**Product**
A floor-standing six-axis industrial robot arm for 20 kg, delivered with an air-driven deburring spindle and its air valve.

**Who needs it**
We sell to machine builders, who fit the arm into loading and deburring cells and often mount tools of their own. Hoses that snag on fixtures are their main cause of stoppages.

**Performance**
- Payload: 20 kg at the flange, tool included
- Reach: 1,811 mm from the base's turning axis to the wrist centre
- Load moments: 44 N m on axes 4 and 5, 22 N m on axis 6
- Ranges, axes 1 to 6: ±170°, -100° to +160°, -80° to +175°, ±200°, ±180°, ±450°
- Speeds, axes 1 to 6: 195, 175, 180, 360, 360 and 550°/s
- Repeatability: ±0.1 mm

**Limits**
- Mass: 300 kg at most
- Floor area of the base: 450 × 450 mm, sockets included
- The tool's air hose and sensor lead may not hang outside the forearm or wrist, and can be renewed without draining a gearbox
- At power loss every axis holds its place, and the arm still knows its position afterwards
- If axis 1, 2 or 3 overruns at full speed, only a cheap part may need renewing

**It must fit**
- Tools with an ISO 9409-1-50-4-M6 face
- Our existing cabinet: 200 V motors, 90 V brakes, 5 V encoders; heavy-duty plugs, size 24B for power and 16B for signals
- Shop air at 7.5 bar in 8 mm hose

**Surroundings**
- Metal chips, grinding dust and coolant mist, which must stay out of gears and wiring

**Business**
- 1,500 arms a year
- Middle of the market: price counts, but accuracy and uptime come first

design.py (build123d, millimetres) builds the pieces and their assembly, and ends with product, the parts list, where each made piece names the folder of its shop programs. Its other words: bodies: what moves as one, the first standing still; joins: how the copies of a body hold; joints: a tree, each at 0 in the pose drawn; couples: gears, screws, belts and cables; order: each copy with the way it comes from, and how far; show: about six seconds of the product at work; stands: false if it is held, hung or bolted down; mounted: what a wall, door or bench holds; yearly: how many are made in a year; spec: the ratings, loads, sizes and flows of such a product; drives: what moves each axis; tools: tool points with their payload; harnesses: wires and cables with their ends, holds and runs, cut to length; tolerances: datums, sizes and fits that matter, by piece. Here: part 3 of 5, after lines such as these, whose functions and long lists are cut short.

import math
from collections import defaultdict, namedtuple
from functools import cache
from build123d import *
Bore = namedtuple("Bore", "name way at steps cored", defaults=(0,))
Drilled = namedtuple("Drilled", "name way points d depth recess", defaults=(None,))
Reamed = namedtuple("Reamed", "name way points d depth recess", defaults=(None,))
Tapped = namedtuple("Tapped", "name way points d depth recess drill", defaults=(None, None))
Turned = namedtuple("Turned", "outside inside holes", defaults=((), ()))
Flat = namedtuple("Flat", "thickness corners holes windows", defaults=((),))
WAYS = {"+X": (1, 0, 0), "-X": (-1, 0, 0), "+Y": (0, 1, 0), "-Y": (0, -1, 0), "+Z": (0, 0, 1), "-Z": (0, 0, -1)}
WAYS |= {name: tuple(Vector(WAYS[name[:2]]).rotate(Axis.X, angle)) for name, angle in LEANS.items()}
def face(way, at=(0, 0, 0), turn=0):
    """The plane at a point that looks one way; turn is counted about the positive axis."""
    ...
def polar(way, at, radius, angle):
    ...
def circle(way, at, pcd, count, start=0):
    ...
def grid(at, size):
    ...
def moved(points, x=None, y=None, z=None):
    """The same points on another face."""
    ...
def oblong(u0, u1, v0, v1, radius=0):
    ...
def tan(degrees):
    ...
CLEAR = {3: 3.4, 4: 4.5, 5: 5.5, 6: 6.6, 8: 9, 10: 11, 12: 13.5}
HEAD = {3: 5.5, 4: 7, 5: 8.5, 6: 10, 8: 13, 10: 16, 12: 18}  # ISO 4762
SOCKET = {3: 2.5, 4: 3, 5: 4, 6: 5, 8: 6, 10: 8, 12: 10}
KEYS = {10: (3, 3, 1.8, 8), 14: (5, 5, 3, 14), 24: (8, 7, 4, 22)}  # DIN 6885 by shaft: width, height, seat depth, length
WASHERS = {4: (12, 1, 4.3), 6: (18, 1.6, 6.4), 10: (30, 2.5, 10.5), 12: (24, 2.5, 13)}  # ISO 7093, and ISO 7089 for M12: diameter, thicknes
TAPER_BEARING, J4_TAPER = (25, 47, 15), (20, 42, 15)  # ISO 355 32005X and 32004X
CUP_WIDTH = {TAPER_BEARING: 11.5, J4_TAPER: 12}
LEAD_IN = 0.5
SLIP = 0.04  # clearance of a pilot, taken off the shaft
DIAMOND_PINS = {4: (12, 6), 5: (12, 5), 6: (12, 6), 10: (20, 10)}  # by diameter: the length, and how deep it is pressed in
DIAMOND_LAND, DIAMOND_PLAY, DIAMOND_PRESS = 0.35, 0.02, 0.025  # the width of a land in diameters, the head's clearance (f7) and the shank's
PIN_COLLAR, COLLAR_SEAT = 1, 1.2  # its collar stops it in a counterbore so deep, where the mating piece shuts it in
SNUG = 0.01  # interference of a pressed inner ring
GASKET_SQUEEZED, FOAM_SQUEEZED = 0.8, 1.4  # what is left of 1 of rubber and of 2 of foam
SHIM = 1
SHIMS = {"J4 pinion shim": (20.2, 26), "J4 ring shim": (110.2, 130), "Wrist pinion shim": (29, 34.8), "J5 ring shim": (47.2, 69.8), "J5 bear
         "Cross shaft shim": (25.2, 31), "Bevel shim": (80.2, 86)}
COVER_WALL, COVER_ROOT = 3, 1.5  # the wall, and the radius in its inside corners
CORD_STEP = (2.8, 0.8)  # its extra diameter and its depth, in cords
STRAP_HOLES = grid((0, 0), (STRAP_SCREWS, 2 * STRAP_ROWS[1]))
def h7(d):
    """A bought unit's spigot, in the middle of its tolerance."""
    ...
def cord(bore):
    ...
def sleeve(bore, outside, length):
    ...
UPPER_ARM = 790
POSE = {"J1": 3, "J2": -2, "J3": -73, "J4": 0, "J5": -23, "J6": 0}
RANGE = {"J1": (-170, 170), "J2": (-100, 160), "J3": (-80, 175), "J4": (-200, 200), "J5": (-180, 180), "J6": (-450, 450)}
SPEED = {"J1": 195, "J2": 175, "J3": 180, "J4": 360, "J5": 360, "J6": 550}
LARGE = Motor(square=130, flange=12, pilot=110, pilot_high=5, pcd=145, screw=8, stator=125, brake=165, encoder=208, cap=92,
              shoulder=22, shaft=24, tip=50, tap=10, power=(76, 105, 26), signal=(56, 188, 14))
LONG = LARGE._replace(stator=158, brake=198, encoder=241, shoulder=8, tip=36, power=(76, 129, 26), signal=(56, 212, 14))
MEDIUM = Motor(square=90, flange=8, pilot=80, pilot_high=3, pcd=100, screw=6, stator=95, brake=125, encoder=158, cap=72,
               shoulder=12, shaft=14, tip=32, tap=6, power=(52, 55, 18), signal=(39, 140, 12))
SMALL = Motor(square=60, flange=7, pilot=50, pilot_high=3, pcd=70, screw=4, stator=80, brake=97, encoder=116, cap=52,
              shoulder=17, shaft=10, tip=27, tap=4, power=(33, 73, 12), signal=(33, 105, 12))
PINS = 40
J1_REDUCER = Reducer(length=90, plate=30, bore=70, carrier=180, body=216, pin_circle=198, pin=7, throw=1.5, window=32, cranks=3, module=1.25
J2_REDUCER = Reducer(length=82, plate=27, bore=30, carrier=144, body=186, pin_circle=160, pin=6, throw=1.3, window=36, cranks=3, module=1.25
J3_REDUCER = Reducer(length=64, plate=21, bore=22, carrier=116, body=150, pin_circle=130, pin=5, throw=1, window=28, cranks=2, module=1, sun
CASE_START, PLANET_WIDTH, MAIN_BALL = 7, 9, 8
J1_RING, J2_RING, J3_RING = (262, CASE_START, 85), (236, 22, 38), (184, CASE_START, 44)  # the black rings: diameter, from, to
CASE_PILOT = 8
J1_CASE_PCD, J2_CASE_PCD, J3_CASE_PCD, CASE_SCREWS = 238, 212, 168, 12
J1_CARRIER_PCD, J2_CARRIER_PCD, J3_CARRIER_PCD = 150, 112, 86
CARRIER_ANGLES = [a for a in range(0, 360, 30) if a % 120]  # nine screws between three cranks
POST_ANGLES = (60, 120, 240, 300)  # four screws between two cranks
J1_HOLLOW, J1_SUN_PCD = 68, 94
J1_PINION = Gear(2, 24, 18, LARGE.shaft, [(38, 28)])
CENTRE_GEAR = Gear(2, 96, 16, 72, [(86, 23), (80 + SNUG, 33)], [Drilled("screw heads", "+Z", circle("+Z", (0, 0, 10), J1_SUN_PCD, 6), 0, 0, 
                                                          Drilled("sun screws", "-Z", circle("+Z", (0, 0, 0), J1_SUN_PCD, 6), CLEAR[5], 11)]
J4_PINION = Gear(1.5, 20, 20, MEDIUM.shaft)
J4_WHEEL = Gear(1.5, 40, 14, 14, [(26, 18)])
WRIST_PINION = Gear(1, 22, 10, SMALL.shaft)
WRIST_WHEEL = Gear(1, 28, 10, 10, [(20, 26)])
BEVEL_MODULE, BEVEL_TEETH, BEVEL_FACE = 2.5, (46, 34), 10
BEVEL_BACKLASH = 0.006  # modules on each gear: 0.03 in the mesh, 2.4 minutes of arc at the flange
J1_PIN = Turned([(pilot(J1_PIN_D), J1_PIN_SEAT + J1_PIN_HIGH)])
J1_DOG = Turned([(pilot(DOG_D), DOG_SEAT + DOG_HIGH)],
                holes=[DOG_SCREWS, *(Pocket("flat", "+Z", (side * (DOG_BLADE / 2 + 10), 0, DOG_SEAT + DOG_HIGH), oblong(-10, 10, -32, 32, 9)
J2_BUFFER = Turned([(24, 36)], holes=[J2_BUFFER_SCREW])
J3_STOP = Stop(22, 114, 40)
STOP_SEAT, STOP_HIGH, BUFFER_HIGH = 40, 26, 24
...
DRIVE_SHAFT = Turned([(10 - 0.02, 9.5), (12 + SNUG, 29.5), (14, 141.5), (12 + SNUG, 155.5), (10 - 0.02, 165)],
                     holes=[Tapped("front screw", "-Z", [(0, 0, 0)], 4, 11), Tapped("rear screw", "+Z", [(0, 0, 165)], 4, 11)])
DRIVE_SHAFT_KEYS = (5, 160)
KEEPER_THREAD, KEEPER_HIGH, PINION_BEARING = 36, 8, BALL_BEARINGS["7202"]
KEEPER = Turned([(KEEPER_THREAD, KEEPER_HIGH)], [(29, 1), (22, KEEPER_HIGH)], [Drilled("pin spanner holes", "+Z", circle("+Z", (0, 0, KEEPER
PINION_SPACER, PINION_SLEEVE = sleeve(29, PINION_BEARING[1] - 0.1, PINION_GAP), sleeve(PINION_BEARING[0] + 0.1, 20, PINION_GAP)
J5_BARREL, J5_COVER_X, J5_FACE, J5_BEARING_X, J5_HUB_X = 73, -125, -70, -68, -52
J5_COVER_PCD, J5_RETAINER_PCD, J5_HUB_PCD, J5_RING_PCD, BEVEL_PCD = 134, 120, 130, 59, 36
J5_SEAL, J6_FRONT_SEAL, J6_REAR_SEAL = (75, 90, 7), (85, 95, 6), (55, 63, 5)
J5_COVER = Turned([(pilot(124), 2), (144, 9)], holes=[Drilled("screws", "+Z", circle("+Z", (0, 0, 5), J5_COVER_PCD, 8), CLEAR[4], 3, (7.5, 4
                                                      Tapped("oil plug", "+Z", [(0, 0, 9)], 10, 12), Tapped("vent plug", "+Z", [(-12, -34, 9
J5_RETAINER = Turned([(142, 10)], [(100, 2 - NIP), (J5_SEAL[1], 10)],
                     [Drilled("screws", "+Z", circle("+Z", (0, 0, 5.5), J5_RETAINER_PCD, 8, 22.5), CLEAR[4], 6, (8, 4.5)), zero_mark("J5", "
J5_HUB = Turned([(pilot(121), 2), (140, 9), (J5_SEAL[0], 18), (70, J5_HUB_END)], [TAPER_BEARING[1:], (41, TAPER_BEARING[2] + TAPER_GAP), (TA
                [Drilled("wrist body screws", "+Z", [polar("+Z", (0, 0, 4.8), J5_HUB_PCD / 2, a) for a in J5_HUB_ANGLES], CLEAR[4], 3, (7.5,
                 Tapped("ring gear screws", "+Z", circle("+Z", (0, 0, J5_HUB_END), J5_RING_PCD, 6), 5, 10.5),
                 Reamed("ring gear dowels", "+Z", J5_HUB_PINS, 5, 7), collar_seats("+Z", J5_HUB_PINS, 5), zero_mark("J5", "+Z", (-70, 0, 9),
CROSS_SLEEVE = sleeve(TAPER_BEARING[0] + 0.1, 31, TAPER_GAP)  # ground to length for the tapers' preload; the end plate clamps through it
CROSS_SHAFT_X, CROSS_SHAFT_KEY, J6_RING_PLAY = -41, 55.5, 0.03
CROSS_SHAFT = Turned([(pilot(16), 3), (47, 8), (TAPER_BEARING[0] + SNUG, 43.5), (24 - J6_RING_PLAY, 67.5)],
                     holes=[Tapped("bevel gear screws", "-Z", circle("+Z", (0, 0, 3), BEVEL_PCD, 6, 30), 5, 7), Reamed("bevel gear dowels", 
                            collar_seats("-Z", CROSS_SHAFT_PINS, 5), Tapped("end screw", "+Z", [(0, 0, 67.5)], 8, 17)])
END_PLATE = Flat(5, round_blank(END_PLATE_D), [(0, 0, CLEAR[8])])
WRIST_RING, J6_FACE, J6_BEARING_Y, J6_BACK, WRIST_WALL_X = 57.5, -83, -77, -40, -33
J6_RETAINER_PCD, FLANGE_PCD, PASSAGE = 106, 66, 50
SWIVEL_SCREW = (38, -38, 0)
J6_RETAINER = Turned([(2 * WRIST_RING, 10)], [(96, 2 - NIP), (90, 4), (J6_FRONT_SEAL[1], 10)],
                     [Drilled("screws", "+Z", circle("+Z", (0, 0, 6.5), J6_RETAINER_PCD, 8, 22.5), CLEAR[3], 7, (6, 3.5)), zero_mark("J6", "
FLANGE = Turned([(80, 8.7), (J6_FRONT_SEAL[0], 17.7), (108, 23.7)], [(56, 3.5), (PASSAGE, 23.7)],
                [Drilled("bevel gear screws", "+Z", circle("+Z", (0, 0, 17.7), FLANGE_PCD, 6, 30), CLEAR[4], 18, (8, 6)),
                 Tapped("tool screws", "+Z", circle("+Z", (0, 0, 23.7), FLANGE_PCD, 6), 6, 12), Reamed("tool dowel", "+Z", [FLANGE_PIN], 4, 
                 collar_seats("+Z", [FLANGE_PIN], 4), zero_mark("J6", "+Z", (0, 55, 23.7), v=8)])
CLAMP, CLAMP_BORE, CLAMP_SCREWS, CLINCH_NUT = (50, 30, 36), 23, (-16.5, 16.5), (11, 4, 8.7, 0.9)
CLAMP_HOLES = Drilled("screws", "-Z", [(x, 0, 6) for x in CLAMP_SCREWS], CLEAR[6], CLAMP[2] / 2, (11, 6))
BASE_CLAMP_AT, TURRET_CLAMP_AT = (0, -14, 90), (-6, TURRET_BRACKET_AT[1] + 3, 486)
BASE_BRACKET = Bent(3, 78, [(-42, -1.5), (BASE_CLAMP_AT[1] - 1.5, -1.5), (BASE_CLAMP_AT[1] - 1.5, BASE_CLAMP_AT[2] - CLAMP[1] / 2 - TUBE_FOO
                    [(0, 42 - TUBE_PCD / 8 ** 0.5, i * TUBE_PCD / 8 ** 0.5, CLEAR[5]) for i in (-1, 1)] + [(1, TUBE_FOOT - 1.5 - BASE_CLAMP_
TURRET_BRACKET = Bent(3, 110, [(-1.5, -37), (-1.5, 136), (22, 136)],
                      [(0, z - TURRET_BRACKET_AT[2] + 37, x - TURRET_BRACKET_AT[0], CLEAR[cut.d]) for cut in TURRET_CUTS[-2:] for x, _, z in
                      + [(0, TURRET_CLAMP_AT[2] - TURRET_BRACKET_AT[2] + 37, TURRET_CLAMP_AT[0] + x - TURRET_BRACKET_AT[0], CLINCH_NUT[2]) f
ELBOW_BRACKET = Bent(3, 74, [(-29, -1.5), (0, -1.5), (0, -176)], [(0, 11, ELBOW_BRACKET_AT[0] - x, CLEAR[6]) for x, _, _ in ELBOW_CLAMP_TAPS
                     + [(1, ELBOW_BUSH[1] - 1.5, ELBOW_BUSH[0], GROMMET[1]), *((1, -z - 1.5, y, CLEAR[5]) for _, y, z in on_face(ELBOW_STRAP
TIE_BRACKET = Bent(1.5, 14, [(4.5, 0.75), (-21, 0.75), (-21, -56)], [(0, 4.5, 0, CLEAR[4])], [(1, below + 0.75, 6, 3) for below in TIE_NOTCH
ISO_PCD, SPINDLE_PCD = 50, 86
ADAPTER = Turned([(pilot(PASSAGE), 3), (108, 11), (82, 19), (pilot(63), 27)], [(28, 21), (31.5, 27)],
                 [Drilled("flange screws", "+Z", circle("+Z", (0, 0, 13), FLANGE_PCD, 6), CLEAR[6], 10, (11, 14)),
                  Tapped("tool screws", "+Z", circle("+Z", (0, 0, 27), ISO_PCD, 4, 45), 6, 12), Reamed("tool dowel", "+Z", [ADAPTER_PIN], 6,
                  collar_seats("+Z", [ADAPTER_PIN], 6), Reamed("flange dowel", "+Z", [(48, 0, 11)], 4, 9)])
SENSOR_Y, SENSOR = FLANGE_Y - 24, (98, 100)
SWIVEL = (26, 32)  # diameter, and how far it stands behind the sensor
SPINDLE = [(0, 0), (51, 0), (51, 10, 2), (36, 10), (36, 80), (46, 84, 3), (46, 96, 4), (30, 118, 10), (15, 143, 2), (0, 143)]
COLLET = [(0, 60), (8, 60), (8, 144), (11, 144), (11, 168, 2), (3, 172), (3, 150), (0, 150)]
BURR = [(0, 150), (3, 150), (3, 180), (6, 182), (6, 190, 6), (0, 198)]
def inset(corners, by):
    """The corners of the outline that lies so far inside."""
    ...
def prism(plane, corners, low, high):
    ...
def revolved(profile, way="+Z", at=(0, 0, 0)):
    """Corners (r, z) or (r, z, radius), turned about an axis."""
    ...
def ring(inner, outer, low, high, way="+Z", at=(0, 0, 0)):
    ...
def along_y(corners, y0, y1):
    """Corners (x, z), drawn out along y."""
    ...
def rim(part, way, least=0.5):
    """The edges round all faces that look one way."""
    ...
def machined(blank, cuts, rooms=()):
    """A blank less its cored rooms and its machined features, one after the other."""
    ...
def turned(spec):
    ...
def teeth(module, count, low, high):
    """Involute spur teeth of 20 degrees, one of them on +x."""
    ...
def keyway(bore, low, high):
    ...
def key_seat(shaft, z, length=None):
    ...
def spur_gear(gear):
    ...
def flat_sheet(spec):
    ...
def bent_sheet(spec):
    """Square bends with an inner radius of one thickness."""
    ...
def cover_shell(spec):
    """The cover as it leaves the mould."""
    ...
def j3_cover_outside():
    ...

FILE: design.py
def make_j3_motor_cover():
    wall = inset(J3_COVER, COVER_WALL)
    with BuildPart() as part:
        add(j3_cover_outside())
        add(revolved([(0, 0), (wall[1][0] + 0.1, 0), *wall[2:-1], (0, wall[-1][1])]), mode=Mode.SUBTRACT)
    return part.part


def make_j4_motor_cover():
    return cover_shell(J4_COVER)


def make_forearm_gasket():
    return flat_sheet(FORE_GASKET)


def make_rear_cover_gasket():
    return flat_sheet(REAR_GASKET)


def make_j3_cover_gasket():
    return flat_sheet(J3_GASKET)


def make_outlet_box_gasket():
    return flat_sheet(OUTLET_GASKET)


def make_panel_gasket():
    return flat_sheet(PANEL_GASKET)


def make_forearm_cover():
    return cover_shell(FORE_COVER)


def make_outlet_box():
    return machined(cover_shell(OUTLET_BOX), OUTLET_BOX.holes)


def make_cable_cover():
    return bent_sheet(CABLE_COVER)


def make_conduit_strap():
    return bent_sheet(STRAP)


# ================================================================ turned, hobbed, milled and sheet pieces

def make_cable_tube():
    return turned(CABLE_TUBE)


def make_j1_stop_pin():
    return turned(J1_PIN)


def make_j1_stop_dog():
    return turned(J1_DOG)


def make_j2_buffer():
    return turned(J2_BUFFER)


def make_stop_pin():
    return turned(stop_pin(J3_STOP))


def make_shim(name, holes=()):
    return machined(ring(*SHIMS[name], 0, SHIM), holes)


def make_j4_pinion_sleeve():
    return turned(J4_SLEEVE)


def make_cable_liner():
    return turned(LINER)


def make_j4_hub():
    return turned(J4_HUB)


def make_j4_retainer():
    return turned(J4_RETAINER)


def make_elbow_rear_cover():
    return turned(REAR_COVER)


def make_pinion_spacer():
    return turned(PINION_SPACER)


def make_pinion_sleeve():
    return turned(PINION_SLEEVE)


def make_cross_shaft_sleeve():
    return turned(CROSS_SLEEVE)


def make_j6_drive_shaft():
    return machined(turned(DRIVE_SHAFT), [key_seat(10, z) for z in DRIVE_SHAFT_KEYS])


def make_j6_cross_shaft():
    return machined(turned(CROSS_SHAFT), [key_seat(24, CROSS_SHAFT_KEY)])


def make_j6_end_plate():
    return flat_sheet(END_PLATE)


def make_j5_cover():
    return turned(J5_COVER)


def make_j5_retainer():
    return turned(J5_RETAINER)


def make_j5_hub():
    return turned(J5_HUB)


def make_j6_retainer():
    return turned(J6_RETAINER)


def make_tool_flange():
    return turned(FLANGE)


def make_tool_adapter():
    return turned(ADAPTER)


PIPE_LENGTH = ELBOW_BACK - REAR_HUB + PIPE_SEAT - PIPE_SEAL_Y + 3


def make_tool_pipe():
    with BuildPart() as part:
        add(ring(PIPE[1], PIPE[0], 0, PIPE_LENGTH))
        chamfer(part.edges().filter_by(GeomType.CIRCLE).group_by(SortBy.RADIUS)[-1], PIPE_CHAMFER)
    return part.part


def make_j1_pinion():
    return spur_gear(J1_PINION)


def make_centre_gear():
    return spur_gear(CENTRE_GEAR)


def make_j4_pinion():
    return spur_gear(J4_PINION)


def make_j4_wheel():
    return spur_gear(J4_WHEEL)


def make_wrist_pinion():
    return spur_gear(WRIST_PINION)


def make_wrist_wheel():
    return spur_gear(WRIST_WHEEL)


def make_j4_drive_housing():
    radius = (J4_CARTRIDGE - SLIP) / 2
    with BuildPart() as part:
        add(prism(Plane.XY, J4_DRIVE_PLAN, J4_PLATE_Z, ELBOW_UNDER))
        with BuildSketch(face("+Z", j4_pinion(ELBOW_UNDER))):
            Circle(radius)
        extrude(amount=J4_CARTRIDGE_TOP - ELBOW_UNDER)
        chamfer(part.edges().sort_by(Axis.Z)[-1], LEAD_IN)
    return machined(part.part, J4_HOUSING_CUTS)


def make_j4_motor_plate():
    return machined(prism(Plane.XY, J4_DRIVE_PLAN, J4_MOTOR_Z, J4_PLATE_Z), J4_PLATE_CUTS)


def make_wrist_plate():
    return machined(along_y(WRIST_PLATE, WRIST_PLATE_Y, FORE_END), WRIST_PLATE_CUTS)


def make_j6_motor_bracket():
    return machined(along_y(oblong(*BRACKET_BAR), FORE_END, BRACKET_BACK_Y), BRACKET_CUTS)


def make_j6_motor_plate():
    return machined(along_y(J6_PLATE, BRACKET_BACK_Y, J6_MOTOR_Y), J6_PLATE_CUTS)


def make_bearing_keeper():
    return turned(KEEPER)


def make_connector_panel():
    return machined(flat_sheet(PANEL), PANEL_CUTS)


def make_valve_plate():
    return machined(flat_sheet(VALVE_PLATE), VALVE_PLATE_CUTS)


def make_base_harness_bracket():
    return bent_sheet(BASE_BRACKET)


def make_turret_harness_bracket():
    return bent_sheet(TURRET_BRACKET)


def make_elbow_harness_bracket():
    return bent_sheet(ELBOW_BRACKET)


@cache
def make_tie_bracket():
    return bent_sheet(TIE_BRACKET)


def make_backup_board():
    """Shares the cells' 6 V among the six encoders"""
    length, width, thickness = BOARD
    return flat_sheet(Flat(thickness, oblong(-length / 2, length / 2, -width / 2, width / 2), [(i * BOARD_SCREWS / 2, 0, 3.2) for i in (-1, 1)]))


# ================================================================ standard parts

def hexagon(across, low, high):
    return prism(Plane.XY, [p[:2] for p in circle("+Z", (0, 0, 0), across / math.cos(math.radians(30)), 6)], low, high)


def block(length, width, low, high, radius=0, at=(0, 0)):
    return prism(Plane.XY, oblong(at[0] - length / 2, at[0] + length / 2, at[1] - width / 2, at[1] + width / 2, radius), low, high)

@cache
def make_screw(d, length):
    r, head, tip = d / 2, HEAD[d] / 2, min(0.12 * d, 0.6)
    with BuildPart() as part:
        add(revolved([(0, -length), (r - tip, -length), (r, tip - length), (r, 0), (head, 0), (head, 0.9 * d), (head - 0.1 * d, d), (0, d)]))
        add(hexagon(SOCKET[d], 0.45 * d, d), mode=Mode.SUBTRACT)
    return part.part


@cache
def make_plug(d, length):
    with BuildPart() as part:
        add(revolved([(0, -length), (d / 2 - 0.6, -length), (d / 2, 0.6 - length), (d / 2, 0), (d / 2 + 2, 0), (d / 2 + 2, 3, 0.5), (0, 3)]))
        add(hexagon(d / 2, -2, 3), mode=Mode.SUBTRACT)
    return part.part


def make_set_screw(d, length):
    """ISO 4026"""
    with BuildPart() as part:
        add(revolved([(0, -length), (d / 2 - 0.6, -length), (d / 2, 0.6 - length), (d / 2, 0), (0, 0)]))
        add(hexagon(d / 2, -3, 0), mode=Mode.SUBTRACT)
    return part.part


@cache
def make_nut_m5():
    """ISO 7040"""
    with BuildPart() as part:
        add(hexagon(8, 0, 4.7) & revolved([(0, 0), (4, 0), (5, 0.8), (5, 3.9), (4, 4.7), (0, 4.7)]))
        add(revolved([(0, 4.7), (3.75, 4.7), (3.2, 6.2), (0, 6.2)]))
        Hole(2.5)
    return part.part


@cache
def make_locknut(d, across, height):
    with BuildPart() as part:
        add(hexagon(across, 0, height))
        Hole(d / 2)
    return part.part


@cache
def make_washer(d):
    return ring(WASHERS[d][2], WASHERS[d][0], 0, WASHERS[d][1])


@cache
def make_dowel(d, length):
    return turned(Turned([(d, length)]))


@cache
def make_diamond_pin(d):
    """The lands of its head look along x."""
    length, sunk = DIAMOND_PINS[d]
    shank = sunk - COLLAR_SEAT
    tip = d / 2 * (math.sqrt(1 - DIAMOND_LAND ** 2) + DIAMOND_LAND / tan(30))
    with BuildPart() as part:
        add(turned(Turned([(d + DIAMOND_PRESS, shank), (d + 2 * PIN_COLLAR, shank + PIN_COLLAR), (d - DIAMOND_PLAY, length)])))
        with BuildSketch(Plane.XY.offset(shank + PIN_COLLAR)):
            Circle(d)
            Polygon((tip, 0), (0, tip * tan(30)), (-tip, 0), (0, -tip * tan(30)), mode=Mode.SUBTRACT)
        extrude(amount=length - shank, mode=Mode.SUBTRACT)
    return part.part


@cache
def make_key(shaft, length=None):
    """In its seat on the +x side of a shaft along z."""
    _, height, depth, _ = KEYS[shaft]
    return prism(Plane.YZ, key_seat(shaft, 0, length).corners, shaft / 2 - depth, shaft / 2 - depth + height)


@cache
def make_o_ring(bore):
    with BuildPart() as part:
        Torus((bore + cord(bore)) / 2, cord(bore) / 2)
    return part.part


@cache
def make_lip_seal(bore, outside, width):
    r, big = bore / 2, outside / 2
    return revolved([(big, 0), (big, width), (r + 0.6, width), (r, 0.3 * width), (r + 0.8, 0.1 * width), (r + 1.6, 0.1 * width), (r + 1.8, width - 1.5), (big - 1.2, width - 1.5), (big - 1.2, 0)])


@cache
def make_inner_ring(bore, outside, width, share=0.32):
    """A ball bearing is two plain rings, the balls one body with the outer"""
    return ring(bore, bore + share * (outside - bore), 0, width)


@cache
def make_outer_ring(bore, outside, width, share=0.32):
    return ring(bore + share * (outside - bore) + 0.1, outside, 0, width)


def make_grooved_ring(bore, outside, width, outer):
    """A ring of a deep-groove bearing that floats in its seat; the row of balls is one body with the outer ring"""
    wall, ball = 0.32 * (outside - bore), 0.28 * width
    with BuildPart() as part:
        add(ring(outside - wall, outside, 0, width) if outer else ring(bore, bore + wall, 0, width))
        with Locations((0, 0, width / 2)):
            Torus((bore + outside) / 4, ball if outer else ball + SLIP, mode=Mode.ADD if outer else Mode.SUBTRACT)
    return part.part


def make_outer_roller_ring(bore, outside, width):
    """The crossed rollers are one body with the outer ring"""
    middle, roller, gap = (bore + outside) / 4, width / 4, width / 10
    return revolved([(outside / 2, 0), (outside / 2, width), (middle + gap, width), (middle + gap, width / 2 + roller - gap), (middle, width / 2 + roller),
                     (middle - roller, width / 2), (middle, width / 2 - roller), (middle + gap, width / 2 - roller + gap), (middle + gap, 0)])


def make_inner_roller_ring(bore, outside, width):
    middle, roller, gap = (bore + outside) / 4, width / 4 + SLIP, width / 10
    return revolved([(bore / 2, 0), (middle - gap, 0), (middle - gap, width / 2 - roller + gap), (middle - roller, width / 2), (middle - gap, width / 2 + roller - gap), (middle - gap, width), (bore / 2, width)])


@cache
def make_taper_cone(size):
    """The rollers are one body with the cone"""
    r, width = size[0] / 2, size[2]
    return revolved([(r, 0), (r + 5.5, 0), (r + 5.5, 3), (r + 9.4, 4), (r + 6.8, 14), (r + 3, 13), (r + 3, width), (r, width)])


@cache
def make_taper_cup(size):
    _, outside, width = size
    r, front = outside / 2, width - CUP_WIDTH[size]
    return revolved([(r, front), (r, width), (r - 4.4, width), (r - 1.35, front)])


def make_pipe_bush():
    bore, outside, length = PIPE_BUSH
    return turned(sleeve(bore, outside + 0.04, length))


def make_buffer(stop):
    """Its bore is 4% under the pin."""
    return revolved(oblong(0.96 * stop.d / 2, stop.buffer / 2, STOP_HIGH - BUFFER_HIGH, STOP_HIGH, 0.5))


def make_eye_bolt():
    """DIN 580 M12, for 340 kg"""
    with BuildPart() as part:
        add(revolved([(0, -20.5), (6, -20.5), (6, 0), (15, 0), (15, 4), (9, 10), (0, 10)]))
        with Locations(face("+Y", (0, 0, 27.5))):
            Torus(21, 6)
    return part.part


@cache
def make_clamp_half():
    length, width, height = CLAMP
    with BuildPart() as part:
        add(block(length, width, 0, height / 2, 3))
        with Locations(face("+Y", (0, 0, height / 2))):
            Cylinder(CLAMP_BORE / 2, width, mode=Mode.SUBTRACT)
        fillet([e for e in part.edges().filter_by(GeomType.CIRCLE) if e.radius > 10], 2)
    return machined(part.part, [CLAMP_HOLES])


@cache
def make_clinch_nut():
    outside, height, shank, sunk = CLINCH_NUT
    return revolved([(3, -sunk), (shank / 2, -sunk), (shank / 2, 0), (outside / 2, 0), (outside / 2, height), (3, height)])


def make_grommet(size):
    inner, outer = (d / 2 for d in size)
    return revolved([(inner, -9), (outer, -9), (outer, 0), (outer + 2.5, 0), (outer + 2.5, 3, 2), (inner, 3, 2)])


# ================================================================ servo motors

def octagon(m):
    return [p[:2] for p in circle("+Z", (0, 0, 0), (m.square - 2) / math.cos(math.radians(22.5)), 8, 22.5)]


def motor_bearing(m):
    """Bore, outside and width."""
    return m.shaft + 4, 2 * m.shaft + 8, m.shaft / 2 + 2


def socket_boss(reach, z, size, start):
    return prism(Plane.YZ, oblong(-size / 2, size / 2, z - size / 2, z + size / 2, 2), start, reach)


def motor_key_z(m):
    return -(m.shoulder + m.tip) / 2


@cache
def make_stator(m):
    bore, outside, width = motor_bearing(m)
    with BuildPart() as part:
        add([block(m.square, m.square, 0, m.flange, m.square / 10), prism(Plane.XY, octagon(m), 0, m.stator), ring(0, h7(m.pilot), -m.pilot_high, 0)])
        add(socket_boss(*m.power, m.square / 2 - 2))
        add([ring(0, bore + 0.1, -m.pilot_high, 0), ring(0, outside, 0, m.stator), ring(0, m.square / 2 + 4, width, m.stator - width)], mode=Mode.SUBTRACT)
        with PolarLocations(m.pcd / 2, 4, 45):
            Cylinder(CLEAR[m.screw] / 2, 2 * m.flange, mode=Mode.SUBTRACT)
    return part.part


@cache
def make_motor_bearing(m):
    bore, outside, width = motor_bearing(m)
    return ring(bore + 0.06, outside, 0, width)


@cache
def make_brake(m):
    with BuildPart() as part:
        add(prism(Plane.XY, octagon(m), m.stator, m.brake))
        add([ring(0, m.shaft + 1, m.stator, m.brake), ring(0, 0.7 * m.square + 2, m.brake - 8.2, m.brake - 3.8)], mode=Mode.SUBTRACT)
    return part.part


@cache
def make_encoder(m):
    r = m.cap / 2
    with BuildPart() as part:
        add(revolved([(r - 2.5, m.brake), (r, m.brake), (r - 1, m.encoder, r / 5), (0, m.encoder), (0, m.encoder - 2.5), (r - 3.5, m.encoder - 2.5, r / 8)]))
        add(socket_boss(*m.signal, r - 2.2))
    return part.part


@cache
def make_encoder_board(m):
    return ring(0, m.cap - 7, m.encoder - 9, m.encoder - 7.4) + ring(0, 8, m.encoder - 7.4, m.encoder - 2.5)


def shaft_tap(m):
    return Tapped("gear screw", "-Z", [(0, 0, 0.5 - m.tip)], m.tap, 2 * m.tap + 2)


@cache
def make_rotor(m):
    """Shaft, magnet drum, brake disc and code disc."""
    bore, _, width = motor_bearing(m)
    steps = [(m.shaft - 0.02, 0.5 - m.tip, -m.shoulder), (bore, -m.shoulder, m.stator - 1), (bore + 4, width + 0.05, m.stator - width - 0.05), (m.square / 2 + 3, width + 4, m.stator - width - 4),
             (m.shaft, m.stator - 1, m.encoder - 11), (0.7 * m.square, m.brake - 8, m.brake - 4), (0.7 * m.cap, m.encoder - 12, m.encoder - 10.5)]
    with BuildPart() as part:
        add([ring(0, *step) for step in steps])
    return machined(part.part, [key_seat(m.shaft, motor_key_z(m)), shaft_tap(m)])


# ================================================================ cycloidal reducers

def crank_radius(r):
    return r.module * (r.sun + r.planet) / 2


def crank_points(r):
    return circle("+Z", (0, 0, 0), 2 * crank_radius(r), r.cranks)


def disc_levels(r):
    return r.plate + 0.5, r.length / 2 + 0.25


def disc_width(r):
    return r.length / 2 - r.plate - 0.75


def main_bearing_levels(r):
    return r.plate - MAIN_BALL - 2, r.length - r.plate


def case_bore(r):
    return r.carrier + 22


def reducer_ratio(r):
    return 1 + PINS * r.planet / r.sun


J1_CASE_HOLES = Drilled("case screws", "-Z", circle("+Z", (0, 0, J1_RING[2] - 25), J1_CASE_PCD, CASE_SCREWS, J1_MOTOR_ANGLE + 15), CLEAR[10], 25, (17.5, 53))
J2_CASE_HOLES = Drilled("case screws", "-Z", circle("+Z", (0, 0, J2_RING[1]), J2_CASE_PCD, CASE_SCREWS, 15), CLEAR[10], 16)
J3_CASE_TAPS = Tapped("case screws", "+Z", circle("+Z", (0, 0, J3_RING[2]), J3_CASE_PCD, CASE_SCREWS, 15), 8, 16)
J1_CARRIER_TAPS = Tapped("carrier screws", "-Z", [polar("+Z", (0, 0, 0), J1_CARRIER_PCD / 2, a) for a in CARRIER_ANGLES], 12, 22)
J2_CARRIER_TAPS = Tapped("carrier screws", "-Z", [polar("+Z", (0, 0, 0), J2_CARRIER_PCD / 2, a) for a in CARRIER_ANGLES], 12, 22)
J3_CARRIER_HOLES = Drilled("carrier screws", "+Z", [polar("+Z", (0, 0, J3_REDUCER.length - 11), J3_CARRIER_PCD / 2, a) for a in POST_ANGLES], CLEAR[10], 53, (17.5, 11))
J3_CARRIER_DOWELS = Reamed("dowels", "-Z", circle("+Z", (0, 0, 0), J3_CARRIER_PCD, 2, 90), 10, 11)
J1_SUN_SEAT = Bore("sun gear bearing", "+Z", (0, 0, J1_REDUCER.length), [(95, 10)])
J1_SUN_TAPS = Tapped("centre gear screws", "+Z", circle("+Z", (0, 0, CENTRE_GEAR_Z - J1_FACE), J1_SUN_PCD, 6), 5, 12)


def make_reducer_case(r, flange, holes):
    top = max(flange[2] + CASE_PILOT, r.length - r.plate + MAIN_BALL + 4)
    with BuildPart() as part:
        add([ring(case_bore(r), h7(r.body), CASE_START, top), ring(case_bore(r), *flange), ring(r.pin_circle + 1, case_bore(r), r.plate, r.length - r.plate)])
        with BuildSketch(Plane.XY.offset(r.plate)):
            with PolarLocations(r.pin_circle / 2, PINS):
                Circle(r.pin / 2)
        extrude(amount=r.length - 2 * r.plate)
    return machined(part.part, [holes])


def make_carrier(r, cuts):
    """Two plates, and the posts that join them through the discs."""
    posts = [p for p in circle("+Z", (0, 0, 0), 2 * crank_radius(r), 6) if p not in crank_points(r)]
    with BuildPart() as part:
        add([ring(r.bore, h7(r.carrier), 0, r.plate), ring(r.bore, h7(r.carrier), r.length - r.plate, r.length)])
        add([ring(0, r.window - 2 * r.throw - 1, r.plate, r.length - r.plate, at=p) for p in posts])
        add([ring(0, r.window - 14, r.plate - 14, r.length, at=p) for p in crank_points(r)], mode=Mode.SUBTRACT)
        with Locations(*((0, 0, z + MAIN_BALL / 2 + 1) for z in main_bearing_levels(r))):
            Torus(r.carrier / 2 + 3, MAIN_BALL / 2 + 0.06, mode=Mode.SUBTRACT)
    return machined(part.part, cuts)


@cache
def make_main_bearing(r):
    """Outer ring and row of balls as one body"""
    with BuildPart() as part:
        add(ring(r.carrier + 11, case_bore(r), 0, MAIN_BALL + 2))
        with Locations((0, 0, MAIN_BALL / 2 + 1)):
            Torus(r.carrier / 2 + 3, MAIN_BALL / 2)
    return part.part


def make_reducer_seal(r):
    return make_lip_seal(r.carrier - 0.8, case_bore(r), 4)


def sun_balls(play=0):
    return Pos(Z=J1_REDUCER.length - 5) * Solid.make_torus(40, 3.75 + play)


def make_j1_sun_bearing():
    """Its balls run in a groove of the sun gear, and hold it both ways; outer ring and balls are one body"""
    with BuildPart() as part:
        add([ring(85, 95, J1_REDUCER.length - 10, J1_REDUCER.length), sun_balls()])
    return part.part


@cache
def make_crank(r):
    with BuildPart() as part:
        add(ring(0, r.window - 14.06, r.plate - 13.95, r.length + 1))
        add([ring(0, r.window - 0.1, z, z + disc_width(r), at=(side * r.throw, 0, 0)) for side, z in zip((1, -1), disc_levels(r))])
        add(Rot(Z=180 + 180 / r.planet) * teeth(r.module, r.planet, r.length + 1, r.length + 1 + PLANET_WIDTH))
    return part.part


@cache
def make_cycloid_disc(r):
    """One lobe fewer than the case has pins."""
    points = []
    for k in range(10 * (PINS - 1)):
        t = 36 * k / (PINS - 1)
        pin, crank = Vector(r.pin_circle / 2, 0).rotate(Axis.Z, t), Vector(r.throw, 0).rotate(Axis.Z, PINS * t)
        points.append(pin - crank - (pin - crank * PINS).normalized() * (r.pin / 2 + 0.1))
    with BuildPart() as part:
        with BuildSketch():
            with BuildLine():
                Spline(points, periodic=True)
            make_face()
            Circle(r.bore / 2 + r.throw, mode=Mode.SUBTRACT)
            with PolarLocations(crank_radius(r), 6):
                Circle(r.window / 2, mode=Mode.SUBTRACT)
        extrude(amount=disc_width(r))
    return part.part


def make_input_gear(r, m, flange):
    """The sun gear that is keyed on a motor's shaft; flange: the z of the motor's face."""
    tip, shoulder_z = flange - m.tip, flange - m.shoulder
    with BuildPart() as part:
        add([teeth(r.module, r.sun, r.length + 1, tip - 5), ring(0, m.shaft + 14, tip - 5, shoulder_z)])
        add([ring(0, CLEAR[m.tap], 0, tip), ring(0, m.shaft, tip, shoulder_z), keyway(m.shaft, tip, shoulder_z)], mode=Mode.SUBTRACT)
    return part.part


def make_j1_sun_gear():
    r, top = J1_REDUCER, CENTRE_GEAR_Z - J1_FACE
    with BuildPart() as part:
        add([ring(0, 75, r.length - 10, r.length), ring(0, 76.5, r.length, top), teeth(r.module, r.sun, r.length + 1, top - 13), ring(0, 106, top - 13, top), ring(0, CENTRE_GEAR.bore - SLIP, top, top + 4)])
        Hole(J1_HOLLOW / 2)
        add(sun_balls(SLIP), mode=Mode.SUBTRACT)
    return machined(part.part, [J1_SUN_TAPS])


# ================================================================ hypoid and bevel sets, bought as lapped pairs; the hypoids' teeth are plain cones

J4_TAIL_Z, WRIST_TAIL_Y = 96.5, -671
J4_KEY, WRIST_KEY, WRIST_KEY_LENGTH = 16.5, 19.5, 20
J4_RING_HOLES = Drilled("forearm screws", "+Z", circle("+Z", (0, 0, 48), J4_PCD, 8, 22.5), CLEAR[6], 48, (11, 7))
J4_RING_FIXING = Drilled("hub screws", "+Z", circle("+Z", (0, 0, 48), J4_PCD, 2), CLEAR[6], 48, (11, 7))
J5_RING_HOLES = Drilled("hub screws", "+Z", circle("+Z", (0, 0, 6), J5_RING_PCD, 6), CLEAR[5], 3, (9.5, 5))
J5_RING_DOWELS = Reamed("dowels", "+Z", moved(J5_HUB.holes[2].points, z=11), 5, 8)
J6_RING_TAPS = Tapped("puller threads", "+Z", circle("+Z", (0, 0, 34), 56, 2, 90), 5, 5)
BEVEL_DOWELS = Reamed("dowels", "-Z", moved(CROSS_SHAFT.holes[1].points, z=39), 5, 5)
BEVEL_HOLES = Drilled("shaft screws", "-Z", circle("+Z", (0, 0, 39), BEVEL_PCD, 6, 30), CLEAR[5], 5)
BEVEL_TAPS = Tapped("flange screws", "+Z", circle("+Z", (0, 0, -J6_BEARING_Y - SHIM), FLANGE_PCD, 6, 30), 4, 10)


def make_j4_hypoid_pinion():
    journal = (J4_TAPER[0] + SNUG) / 2
    shaft = revolved([(0, 0), (6, 0), (6, 8), (6.99, 8), (6.99, 26), (journal - LEAD_IN, 26), (journal, 26.5), (journal, 72.5), (13, 72.5), (13, 77), (11.3, 80), (12, 83.5), (9, 99.5), (0, 99.5)])
    return machined(shaft, [key_seat(14, J4_KEY)])


def make_j4_ring_gear():
    r, seat, track, end = J4_HOLLOW / 2, J4_PILOT / 2, J4_REAR_SEAL[0] / 2, J4_RING_LENGTH
    blank = revolved([(seat, 0), (74, 0), (74, 14.5), (58, 17), (58, 12), (track, 12), (track, end - 1), (track - 0.6, end), (r, end, 1), (r, 4.5), (seat, 4.5)])
    return machined(blank, [J4_RING_HOLES, J4_RING_FIXING])


def wrist_hypoid_pinion(head):
    journal, collar = (PINION_BEARING[0] + SNUG) / 2, WRIST_TAIL_Y - PINION_SEAT_Y - SHIM
    shaft = revolved([(0, 0), (4, 0), (4, 7.5), (4.99, 7.5), (4.99, 32.5), (journal, 32.5), (journal, collar), (10.25, collar), (10.25, 100), (7, 104, 3), *head])
    return machined(shaft, [key_seat(10, WRIST_KEY, WRIST_KEY_LENGTH)])


def make_j5_hypoid_pinion():
    return wrist_hypoid_pinion([(8, 107), (7, 121), (0, 121)])


def make_j6_hypoid_pinion():
    """Its head gives 0.04 at J6's rated load."""
    return wrist_hypoid_pinion([(7, 120), (7.5, 122), (6.5, 138), (0, 138)])


def make_j5_ring_gear():
    """Its skirt is piloted on the hub, and its web bears on the shim under the screws."""
    blank = revolved([(35, 0), (41, 0), (41, 3), (60, 3), (60, 9.5), (48, 10.2), (48, 8), (41, 8), (38, 11), (23, 11), (23, 3), (35, 3)])
    return machined(blank, [J5_RING_HOLES, J5_RING_DOWELS])


def make_j6_ring_gear():
    with BuildPart() as part:
        add(revolved([(12.5, 0), (20, 0), (20, 9), (23, 11), (23, 29), (34, 29), (34, 26.2), (46, 27), (46, 34), (17, 34), (17, 24), (12, 24), (12, 0.5)]))
        add(keyway(24, 0, 24), mode=Mode.SUBTRACT)
    return machined(part.part, [J6_RING_TAPS])


def bevel_gear(count, mate, front, back, first_gap=0):
    """Its cone's tip is at the origin; front and back are the corners of its body before the toe and behind the heel."""
    cone, distance = math.atan2(count, mate), BEVEL_MODULE * math.hypot(count, mate) / 2
    along, out = Vector(math.sin(cone), 0, math.cos(cone)), Vector(math.cos(cone), 0, -math.sin(cone))
    toe, virtual = 1 - BEVEL_FACE / distance, count / math.cos(cone)
    corners = [(along * distance + out * h * BEVEL_MODULE) * share for share, h in ((toe, -2), (toe, 1), (1, 1), (1, -2))]
    pitch, flank = BEVEL_MODULE * virtual / 2, []
    for h in (-1.25, 0, 1.1):
        r = pitch + h * BEVEL_MODULE
        angle = math.acos(min(pitch * math.cos(math.radians(20)) / r, 1))
        half = (math.pi / 2 + BEVEL_BACKLASH) / virtual - tan(20) + math.radians(20) + math.tan(angle) - angle
        flank.append((r * math.cos(half) - pitch, r * math.sin(half)))

    def gap(share):
        left, right = ([(along * distance + out * h + Vector(0, side * y, 0)) * share for h, y in flank] for side in (1, -1))
        return Wire([Edge.make_three_point_arc(*left), Edge.make_line(left[2], right[2]), Edge.make_three_point_arc(*right[::-1]), Edge.make_line(right[0], left[0])])

    with BuildPart() as part:
        add(revolved([*front, *((c.X, c.Z) for c in corners), *back]))
        with PolarLocations(0, count, first_gap):
            add(Solid.make_loft([gap(toe - 0.02), gap(1.02)], ruled=True), mode=Mode.SUBTRACT)
    return part.part


def make_bevel_wheel():
    return machined(bevel_gear(*BEVEL_TEETH, [(8, 39), (24, 39), (25, 40), (44, 40), (45, 40.5)], [(52, 48), (24, 48), (24, 44), (8, 44)]), [BEVEL_HOLES, BEVEL_DOWELS])


def make_hollow_bevel_gear():
    r, track, back = PASSAGE / 2, J6_REAR_SEAL[0] / 2, -J6_BEARING_Y - SHIM
    return machined(bevel_gear(*BEVEL_TEETH[::-1], [(r, 38, 1), (track - 0.5, 38), (track, 39), (track, 52)],
                               [(38, 71), (43, 73), (43, back), (28 - SLIP / 2, back), (28 - SLIP / 2, back + 3), (r, back + 3)], 180 / BEVEL_TEETH[1]), [BEVEL_TAPS])


# ================================================================ sockets, cells, valve and tool

def make_bulkhead_socket(name):
    (across, along), screws, high = SOCKET_CUTOUT[name], SOCKET_SCREWS[name], SOCKET_HIGH
    with BuildPart() as part:
        add([block(SOCKET_WIDTH, screws[1] + 10, 0, 4, 5), block(SOCKET_WIDTH, along + 7, 4, high, 5), block(across - 1, along - 2, -14, 0, 2)])
        add(block(SOCKET_WIDTH - 6, along, high - 14, high, 3), mode=Mode.SUBTRACT)
        add([block(4, along - 16, 14, high + 8, 1, (side * (SOCKET_WIDTH / 2 + 1), 0)) for side in (-1, 1)])
        with Locations(*grid((0, 0), screws)):
            Cylinder(CLEAR[4] / 2, 8, mode=Mode.SUBTRACT)
    return part.part


def battery_flange(low, high):
    with BuildPart() as part:
        add(block(BATTERY_FLANGE, BATTERY_FLANGE, low, high, 5))
        with Locations(*grid((0, 0), (BATTERY_SCREWS,) * 2)):
            Hole(CLEAR[4] / 2)
    return part.part


CELL_POINTS = grid((0, 0), (CELL[0] + 2,) * 2)


def make_battery_box():
    with BuildPart() as part:
        add([battery_flange(0, 3), block(BATTERY_BOX[0], BATTERY_BOX[0], 3 - BATTERY_BOX[1], 0, 8)])
        add([ring(0, CELL[0] + 0.4, 3 - CELL[1], 3, at=(*p, 0)) for p in CELL_POINTS], mode=Mode.SUBTRACT)
    return part.part


def make_cell():
    return turned(Turned([(CELL[0], CELL[1] - 1.5), (7, CELL[1])]))


def make_battery_lid():
    return battery_flange(3, 6)


def make_standoff():
    return ring(3, STANDOFF[0], 0, STANDOFF[1])


def make_tie_mount():
    return machined(block(20, 12, 0, 8, 2), [Drilled("screw", "+Z", [(0, 0, 2)], CLEAR[4], 2, (8, 6))])


def make_spindle_rotor():
    return revolved(COLLET)


def make_burr():
    return revolved(BURR)


def make_bulkhead():
    """A bulkhead air union or M12 socket, in a wall whose outer face is z = 0."""
    with BuildPart() as part:
        add([hexagon(15, 0, 4), ring(0, 12, -14, 12)])
        Hole(2.5)
    return part.part


VALVE_HIGH = 34
VALVE_HOLES = Drilled("valve screws", "+Z", [(*p, VALVE_HIGH - 3) for p in grid((0, 0), VALVE_SCREWS)[::3]], CLEAR[4], VALVE_HIGH, (8, 3))


def make_air_valve():
    with BuildPart() as part:
        add(block(62, 90, 0, VALVE_HIGH, 4))
        chamfer(rim(part, "+Z"), 2)
        add([block(42, 70, 0, 24, 3, (52, 22)), ring(0, 12, 0, 14, "+X", (73, 42, 12)), ring(0, 12, 0, 42, "+Y", (16, 45, 12))])
    return machined(part.part, [VALVE_HOLES])


def make_valve_coil():
    with BuildPart() as part:
        add(block(40, 54, 2, VALVE_HIGH, 6, (-51, 0)))
        fillet(rim(part, "+Z"), 4)
        add(revolved([(0, 0), (15, 0), (13, 18, 4), (6, 20), (6, 26), (0, 26)], "-X", (-70, -6, 18)))
    return part.part


def make_regulator_knob():
    return revolved([(0, 0), (12, 0), (12, 6), (20, 6, 2), (19, 32, 5), (0, 32)], "+Y", (-12, 45, 21))


def make_pressure_gauge():
    return revolved([(0, 0), (8, 0), (8, 4), (19, 4, 2), (19, 20, 1), (16, 20), (16, 18), (0, 18)], at=(52, 14, 24))


SENSOR_HOLES = Drilled("adapter screws", "+Z", circle("+Z", (0, 0, 11), ISO_PCD, 4, 45), CLEAR[6], 11, (11, SENSOR[1] - 11))
SENSOR_TAPS = Tapped("spindle screws", "+Z", circle("+Z", (0, 0, SENSOR[1]), SPINDLE_PCD, 4), 6, 13)
SPINDLE_HOLES = Drilled("sensor screws", "+Z", circle("+Z", (0, 0, 10), SPINDLE_PCD, 4), CLEAR[6], 10, (12, 100))


def make_collision_sensor():
    r, length = SENSOR[0] / 2, SENSOR[1]
    body = revolved([(0, -22), (6, -22), (6, -5), (15.73, -5), (15.73, 0), (r, 0, 4), (r, 16), (r - 2, 17), (r - 2, 20), (r, 21), (r, length - 24, 6), (r - 7, length - 20), (r - 7, length - 17), (r, length - 17), (r, length), (0, length)])
    return machined(body, [SENSOR_HOLES, SENSOR_TAPS, Reamed("dowel", "-Z", [(0, ISO_PCD / 2, 0)], 6, 7)])


def make_swivel():
    """Plugs on the sensor's stem. Its torque arm keeps it still, so that J6 twists neither hose nor lead."""
    (d, back), (x, y, _) = SWIVEL, SWIVEL_SCREW
    foot = SENSOR_Y - y
    with BuildPart() as part:
        add(revolved([(0, -back), (d / 2, -back), (d / 2, -6), (6.03, -6), (6.03, -22.5), (0, -22.5)]))
        add(along_y([(10, 2 - back), (21, 2 - back), (21, foot), (x + 4, foot), (x + 4, foot - 2), (19, foot - 2), (19, -back), (10, -back)], -5, 5))
        with Locations((x, 0, foot)):
            Cylinder(CLEAR[3] / 2, 6, mode=Mode.SUBTRACT)
    return part.part


def make_spindle_body():
    with BuildPart() as part:
        add(revolved(SPINDLE))
        add(ring(0, 2 * COLLET[1][0] + 0.06, COLLET[0][1] - 0.05, SPINDLE[-1][1]), mode=Mode.SUBTRACT)
    return machined(part.part, [SPINDLE_HOLES])


# ================================================================ where each copy stands, in the order of assembly

PLACES, BODIES, JOINS, JOINTS, COUPLES, DRIVES = defaultdict(list), {"base": []}, [], [], [], []


def opposite(way):
    return {"+": "-", "-": "+"}[way[0]] + way[1]


class Link:
    """A body and a frame on it. Its methods place copies and give the steps that put them in."""

    def __init__(self, body, frame):
        self.body, self.frame = body, frame

    def on(self, way, at=(0, 0, 0), turn=0):
        return Link(self.body, self.frame * face(way, at, turn).location)

    def up(self, z):
        return self.on("+Z", (0, 0, z))

    def of(self, other):
        """The same frame on another body."""
        return Link(other.body, self.frame)

    def point(self, *at):
        return [round(v, 4) for v in (self.frame * Pos(*at)).position]

    def way(self, way):
        return [round(v, 6) for v in (Location((0, 0, 0), self.frame.orientation) * Pos(*WAYS.get(way, way))).position.normalized()]

    def put(self, name, come="+Z", travel=30, way="+Z", points=((0, 0, 0),)):
        copies = []
        for at in points:
            PLACES[name].append(self.frame * face(way, at).location)
            copies.append(f"{name}-{len(PLACES[name])}")
        BODIES.setdefault(self.body, []).extend(copies)
        return {"put": copies, "from": self.way(come), "travel": travel}

    def each(self, name, way, points, travel=30):
        return self.put(name, way, travel, way, points)

    def screws(self, d, length, way, points, grip=0, sunk=0):
        """grip: how far the heads bear above the points; sunk: the depth of their counterbores."""
        return self.each(f"Screw M{d}x{length}", way, [Vector(p) + Vector(WAYS[way]) * grip for p in points], length + sunk + 2)

    def bolt(self, d, length, holes):
        return self.screws(d, length, holes.way, holes.points, sunk=holes.recess[1] if holes.recess else 0)

    def diamond_pins(self, d, way, points, centre):
        """Each is turned so that its lands bear square to the line to centre, where the pilot or the round dowel stands."""
        lines = [face(way, at).to_local_coords(Vector(centre)) for at in points]
        return together(*(self.on(way, at).on("+Z", turn=90 + math.degrees(math.atan2(line.Y, line.X))).put(f"Diamond pin {d}") for at, line in zip(points, lines)))

    def o_ring(self, bore):
        """In the step of a bore whose mouth is this frame's origin."""
        return self.up(-CORD_STEP[1] * cord(bore) / 2).put(f"O ring {bore}", travel=10)

    def hinge(self, name, **more):
        """A new body that turns about this frame's z."""
        JOINTS.append({"name": name, "type": "hinge", "on": self.body, "moves": name, "at": self.point(0, 0, 0), "axis": self.way("+Z"), **more})
        return Link(name, self.frame)

    def axis(self, name, body, way, at, centre=0):
        self.on(way, at).up(centre).hinge(name, moves=body, range=[end - POSE[name] for end in RANGE[name]])
        return Link(body, self.frame * Location(at, WAYS[way], POSE[name]))


def last(name):
    return f"{name}-{len(PLACES[name])}"


def together(first, *others):
    return {**first, "put": [copy for step in (first, *others) for copy in step["put"]]}


def group(name, link, come, travel, *steps):
    return [{"group": name, "steps": list(steps)}, {"put": ["@" + name], "from": link.way(come), "travel": travel}]


def joined(step, to, how="press"):
    JOINS.extend([copy, to, how] for copy in step["put"])
    return step


def couple(follows, drive, ratio, between, unit=False):
    COUPLES.append({"follows": follows, "drive": drive, "ratio": ratio, "between": between, **({"unit": True} if unit else {})})


def bearing(name, seat, shaft, come="+Z", travel=30, on=None):
    """Both rings, standing on the origin of seat. The outer ring is a slip fit; on names the copy that the inner one is pressed on."""
    outer, inner = seat.put(f"Bearing {name} outer", come, travel), seat.of(shaft).put(f"Bearing {name} inner")
    return together(outer, joined(inner, on) if on else inner)


def meshed(turn, line, driver, driven):
    """The turn that lays a gear's gap on its mate's tooth; line: the direction from the mate to it."""
    return line + 180 + 180 / driven.teeth - (turn - line) * driver.teeth / driven.teeth


MOTORS = {"Large": LARGE, "Long": LONG, "Medium": MEDIUM, "Small": SMALL}
# With both rated moments on the flange the J5 ring gear holds 44 + 22 x 46 / 34 = 74 N m, which is 1.04 N m at its motor before friction helps.
MOTOR_TORQUE = {"Large": (8, 28), "Long": (11, 28), "Medium": (4, 8.8), "Small": (1.3, 3.8)}  # N m: lasting at standstill, and at the amplifier's limit


def motor(axis, size, seat, rotor, ratio, efficiency):
    m = MOTORS[size]
    step = together(*(seat.put(f"{size} motor {part}") for part in ("stator", "brake", "encoder", "encoder board")),
                    seat.put(f"{size} motor bearing", points=[(0, 0, 0), (0, 0, m.stator - motor_bearing(m)[2])]), rotor.put(f"{size} motor rotor"))
    rated, peak = (round(torque * ratio * efficiency) for torque in MOTOR_TORQUE[size])
    DRIVES.append({"joint": axis, "by": [last(f"{size} motor stator"), last(f"{size} motor rotor")], "rated": rated, "peak": peak, "speed": SPEED[axis], "brake": True,
                   **({"with": "J5"} if axis == "J6" else {})})
    MOTOR_SEATS[axis] = (m, seat, last(f"{size} motor stator"), last(f"{size} motor encoder"))
    return [step, key(rotor.up(motor_key_z(m)), m.shaft)]


MOTOR_SEATS, EARTH_SCREWS = {}, {}


def key(at, shaft):
    return at.put(f"Key {KEYS[shaft][0]}", "+X", 8)


def end_screw(at, d, length):
    return [at.put(f"Washer M{d}", travel=8), at.screws(d, length, "+Z", [(0, 0, WASHERS[d][1])])]


def motor_screws(seat, m, length):
    return seat.screws(m.screw, length, "+Z", circle("+Z", (0, 0, m.flange), m.pcd, 4, 45))


def reducer(axis, r, case, carrier, sense):
    """Sense is 1 where the axis turns the case forward about its z against the carrier, else -1."""
    steps = [case.put(f"{axis} reducer case"), carrier.put(f"{axis} reducer carrier"), case.on("-Z", (0, 0, CASE_START + 4)).put(f"{axis} reducer seal"),
             case.put(f"{axis} main bearing", points=[(0, 0, z) for z in main_bearing_levels(r)])]
    turn = sense * PINS * POSE[axis]
    cranks = [carrier.on("+Z", p, turn).up(r.length / 2).hinge(f"{axis} crank {k}").up(-r.length / 2) for k, p in enumerate(crank_points(r), 1)]
    output = f"{axis} reducer {'case' if any(joint['name'] == axis and joint['moves'] == case.body for joint in JOINTS) else 'carrier'}-1"
    for k, (side, z) in enumerate(zip((1, -1), disc_levels(r)), 1):
        disc = cranks[0].on("+Z", (side * r.throw, 0, z), 90 - 90 * side - turn).hinge(f"{axis} disc {k}", range=sorted(sense * PINS * (POSE[axis] - end) for end in RANGE[axis]))
        steps.append(disc.on("+Z", (-side * crank_radius(r), 0, 0)).put(f"{axis} cycloid disc"))
        couple(disc.body, axis, -sense * PINS, [last(f"{axis} cycloid disc"), output], unit=True)
    for crank in cranks:
        steps.append(crank.put(f"{axis} crank"))
        couple(crank.body, f"{axis} disc 1", -1, [last(f"{axis} crank"), f"{axis} cycloid disc-1"], unit=True)
    return together(*steps)


def coaxial_motor(axis, size, r, case, seat, sense, lengths):
    """A motor with its input gear, pushed into its reducer."""
    m, case = MOTORS[size], case.on("+Z", turn=-sense * reducer_ratio(r) * POSE[axis])
    rotor = case.up((seat.frame.position - case.frame.position).length).hinge(f"{axis} rotor")
    couple(rotor.body, f"{axis} crank 1", -reducer_ratio(r) / PINS, [f"{axis} input gear-1", f"{axis} crank-1"], unit=True)
    return [seat.o_ring(m.pilot),
            *group(f"{axis} motor", seat, "+Z", 100, *motor(axis, size, seat, rotor, reducer_ratio(r), 0.8), case.of(rotor).put(f"{axis} input gear", "-Z", 40),
                   case.of(rotor).screws(m.tap, lengths[0], "-Z", [(0, 0, r.length + 1)])),
            motor_screws(seat, m, lengths[1])]


def fit_stop(link, way, points, buffer=None):
    """Each pin with its screw, and the sleeve of a moving one."""
    steps = []
    for seat in (link.on(way, at).up(-STOP_SEAT) for at in points):
        steps += [seat.put("Stop pin", travel=STOP_SEAT + 2), seat.bolt(8, 70, STOP_SCREW)]
    return steps + ([joined(link.each(buffer, way, points), last("Stop pin"))] if buffer else [])


def bedded(step, on):
    return joined(step, on, "glue")


def plate_dowels(link, way, points):
    """A round dowel locates a motor plate, and a diamond pin clocks it."""
    return together(link.each("Dowel 4x12", way, points[:1]), link.diamond_pins(4, way, points[1:], points[0]))


def strap(seat, length=10):
    return [seat.put("Conduit strap", travel=45), seat.screws(5, length, "+Z", [(*p, STRAP.thickness) for p in STRAP_HOLES])]


def earth_screw(name, seat, length):
    step = seat.screws(5, length, "+Z", [(0, 0, 0)])
    EARTH_SCREWS[name] = step["put"][0]
    return step


def tie_mount(seat):
    return [seat.put("Tie mount"), seat.screws(4, 8, "+Z", [(0, 0, 2)])]


def clamp_nuts(seat, bracket):
    return joined(seat.each("Clinch nut M6", "-Z", moved(CLAMP_HOLES.points, z=-3), 8), bracket)

def close_clamp(seat):
    lid = seat.on("-Z", (0, 0, CLAMP[2]))
    return [lid.put("Clamp half", "-Z"), lid.bolt(6, 40, CLAMP_HOLES)]


def cover(seat, name, points, travel, length=10):
    return [seat.put(name, travel=travel), seat.screws(4, length, "+Z", [(*p, COVER_WALL) for p in points])]


base = Link("base", Location())
turret = base.axis("J1", "turret", "+Z", (0, 0, 0), J1_FACE + J1_REDUCER.length / 2)
arm = turret.axis("J2", "upper arm", "+X", shoulder(0), J2_FACE + J2_REDUCER.length / 2)
elbow = arm.axis("J3", "elbow", "-X", (0, 0, UPPER_ARM), -J3_FACE - J3_REDUCER.length / 2)
forearm = elbow.axis("J4", "forearm", "+Y", j4_axis(0), J4_BEARING_Y + 10)
wrist = forearm.axis("J5", "wrist", "-X", j5_axis(0), 6 - J5_BEARING_X)
flange = wrist.axis("J6", "flange", "-Y", (0, 0, 0), 4 - J6_BEARING_Y)
panel = base.on("+Y", PANEL_AT)
outlet = elbow.on("+X", OUTLET_AT).up(FOAM_SQUEEZED)
clamps = {"base": base.on("+Y", BASE_CLAMP_AT), "turret": turret.on("+Y", TURRET_CLAMP_AT)}
valve, coil_tie, switch_tie = (elbow.on("+Z", (*at, ELBOW_TOP + VALVE_PLATE.thickness)) for at in (VALVE_AT, COIL_TIE_AT, SWITCH_TIE_AT))
turret_bracket, elbow_bracket = turret.on("+Z", TURRET_BRACKET_AT, -90), elbow.on("+Z", ELBOW_BRACKET_AT, 90)
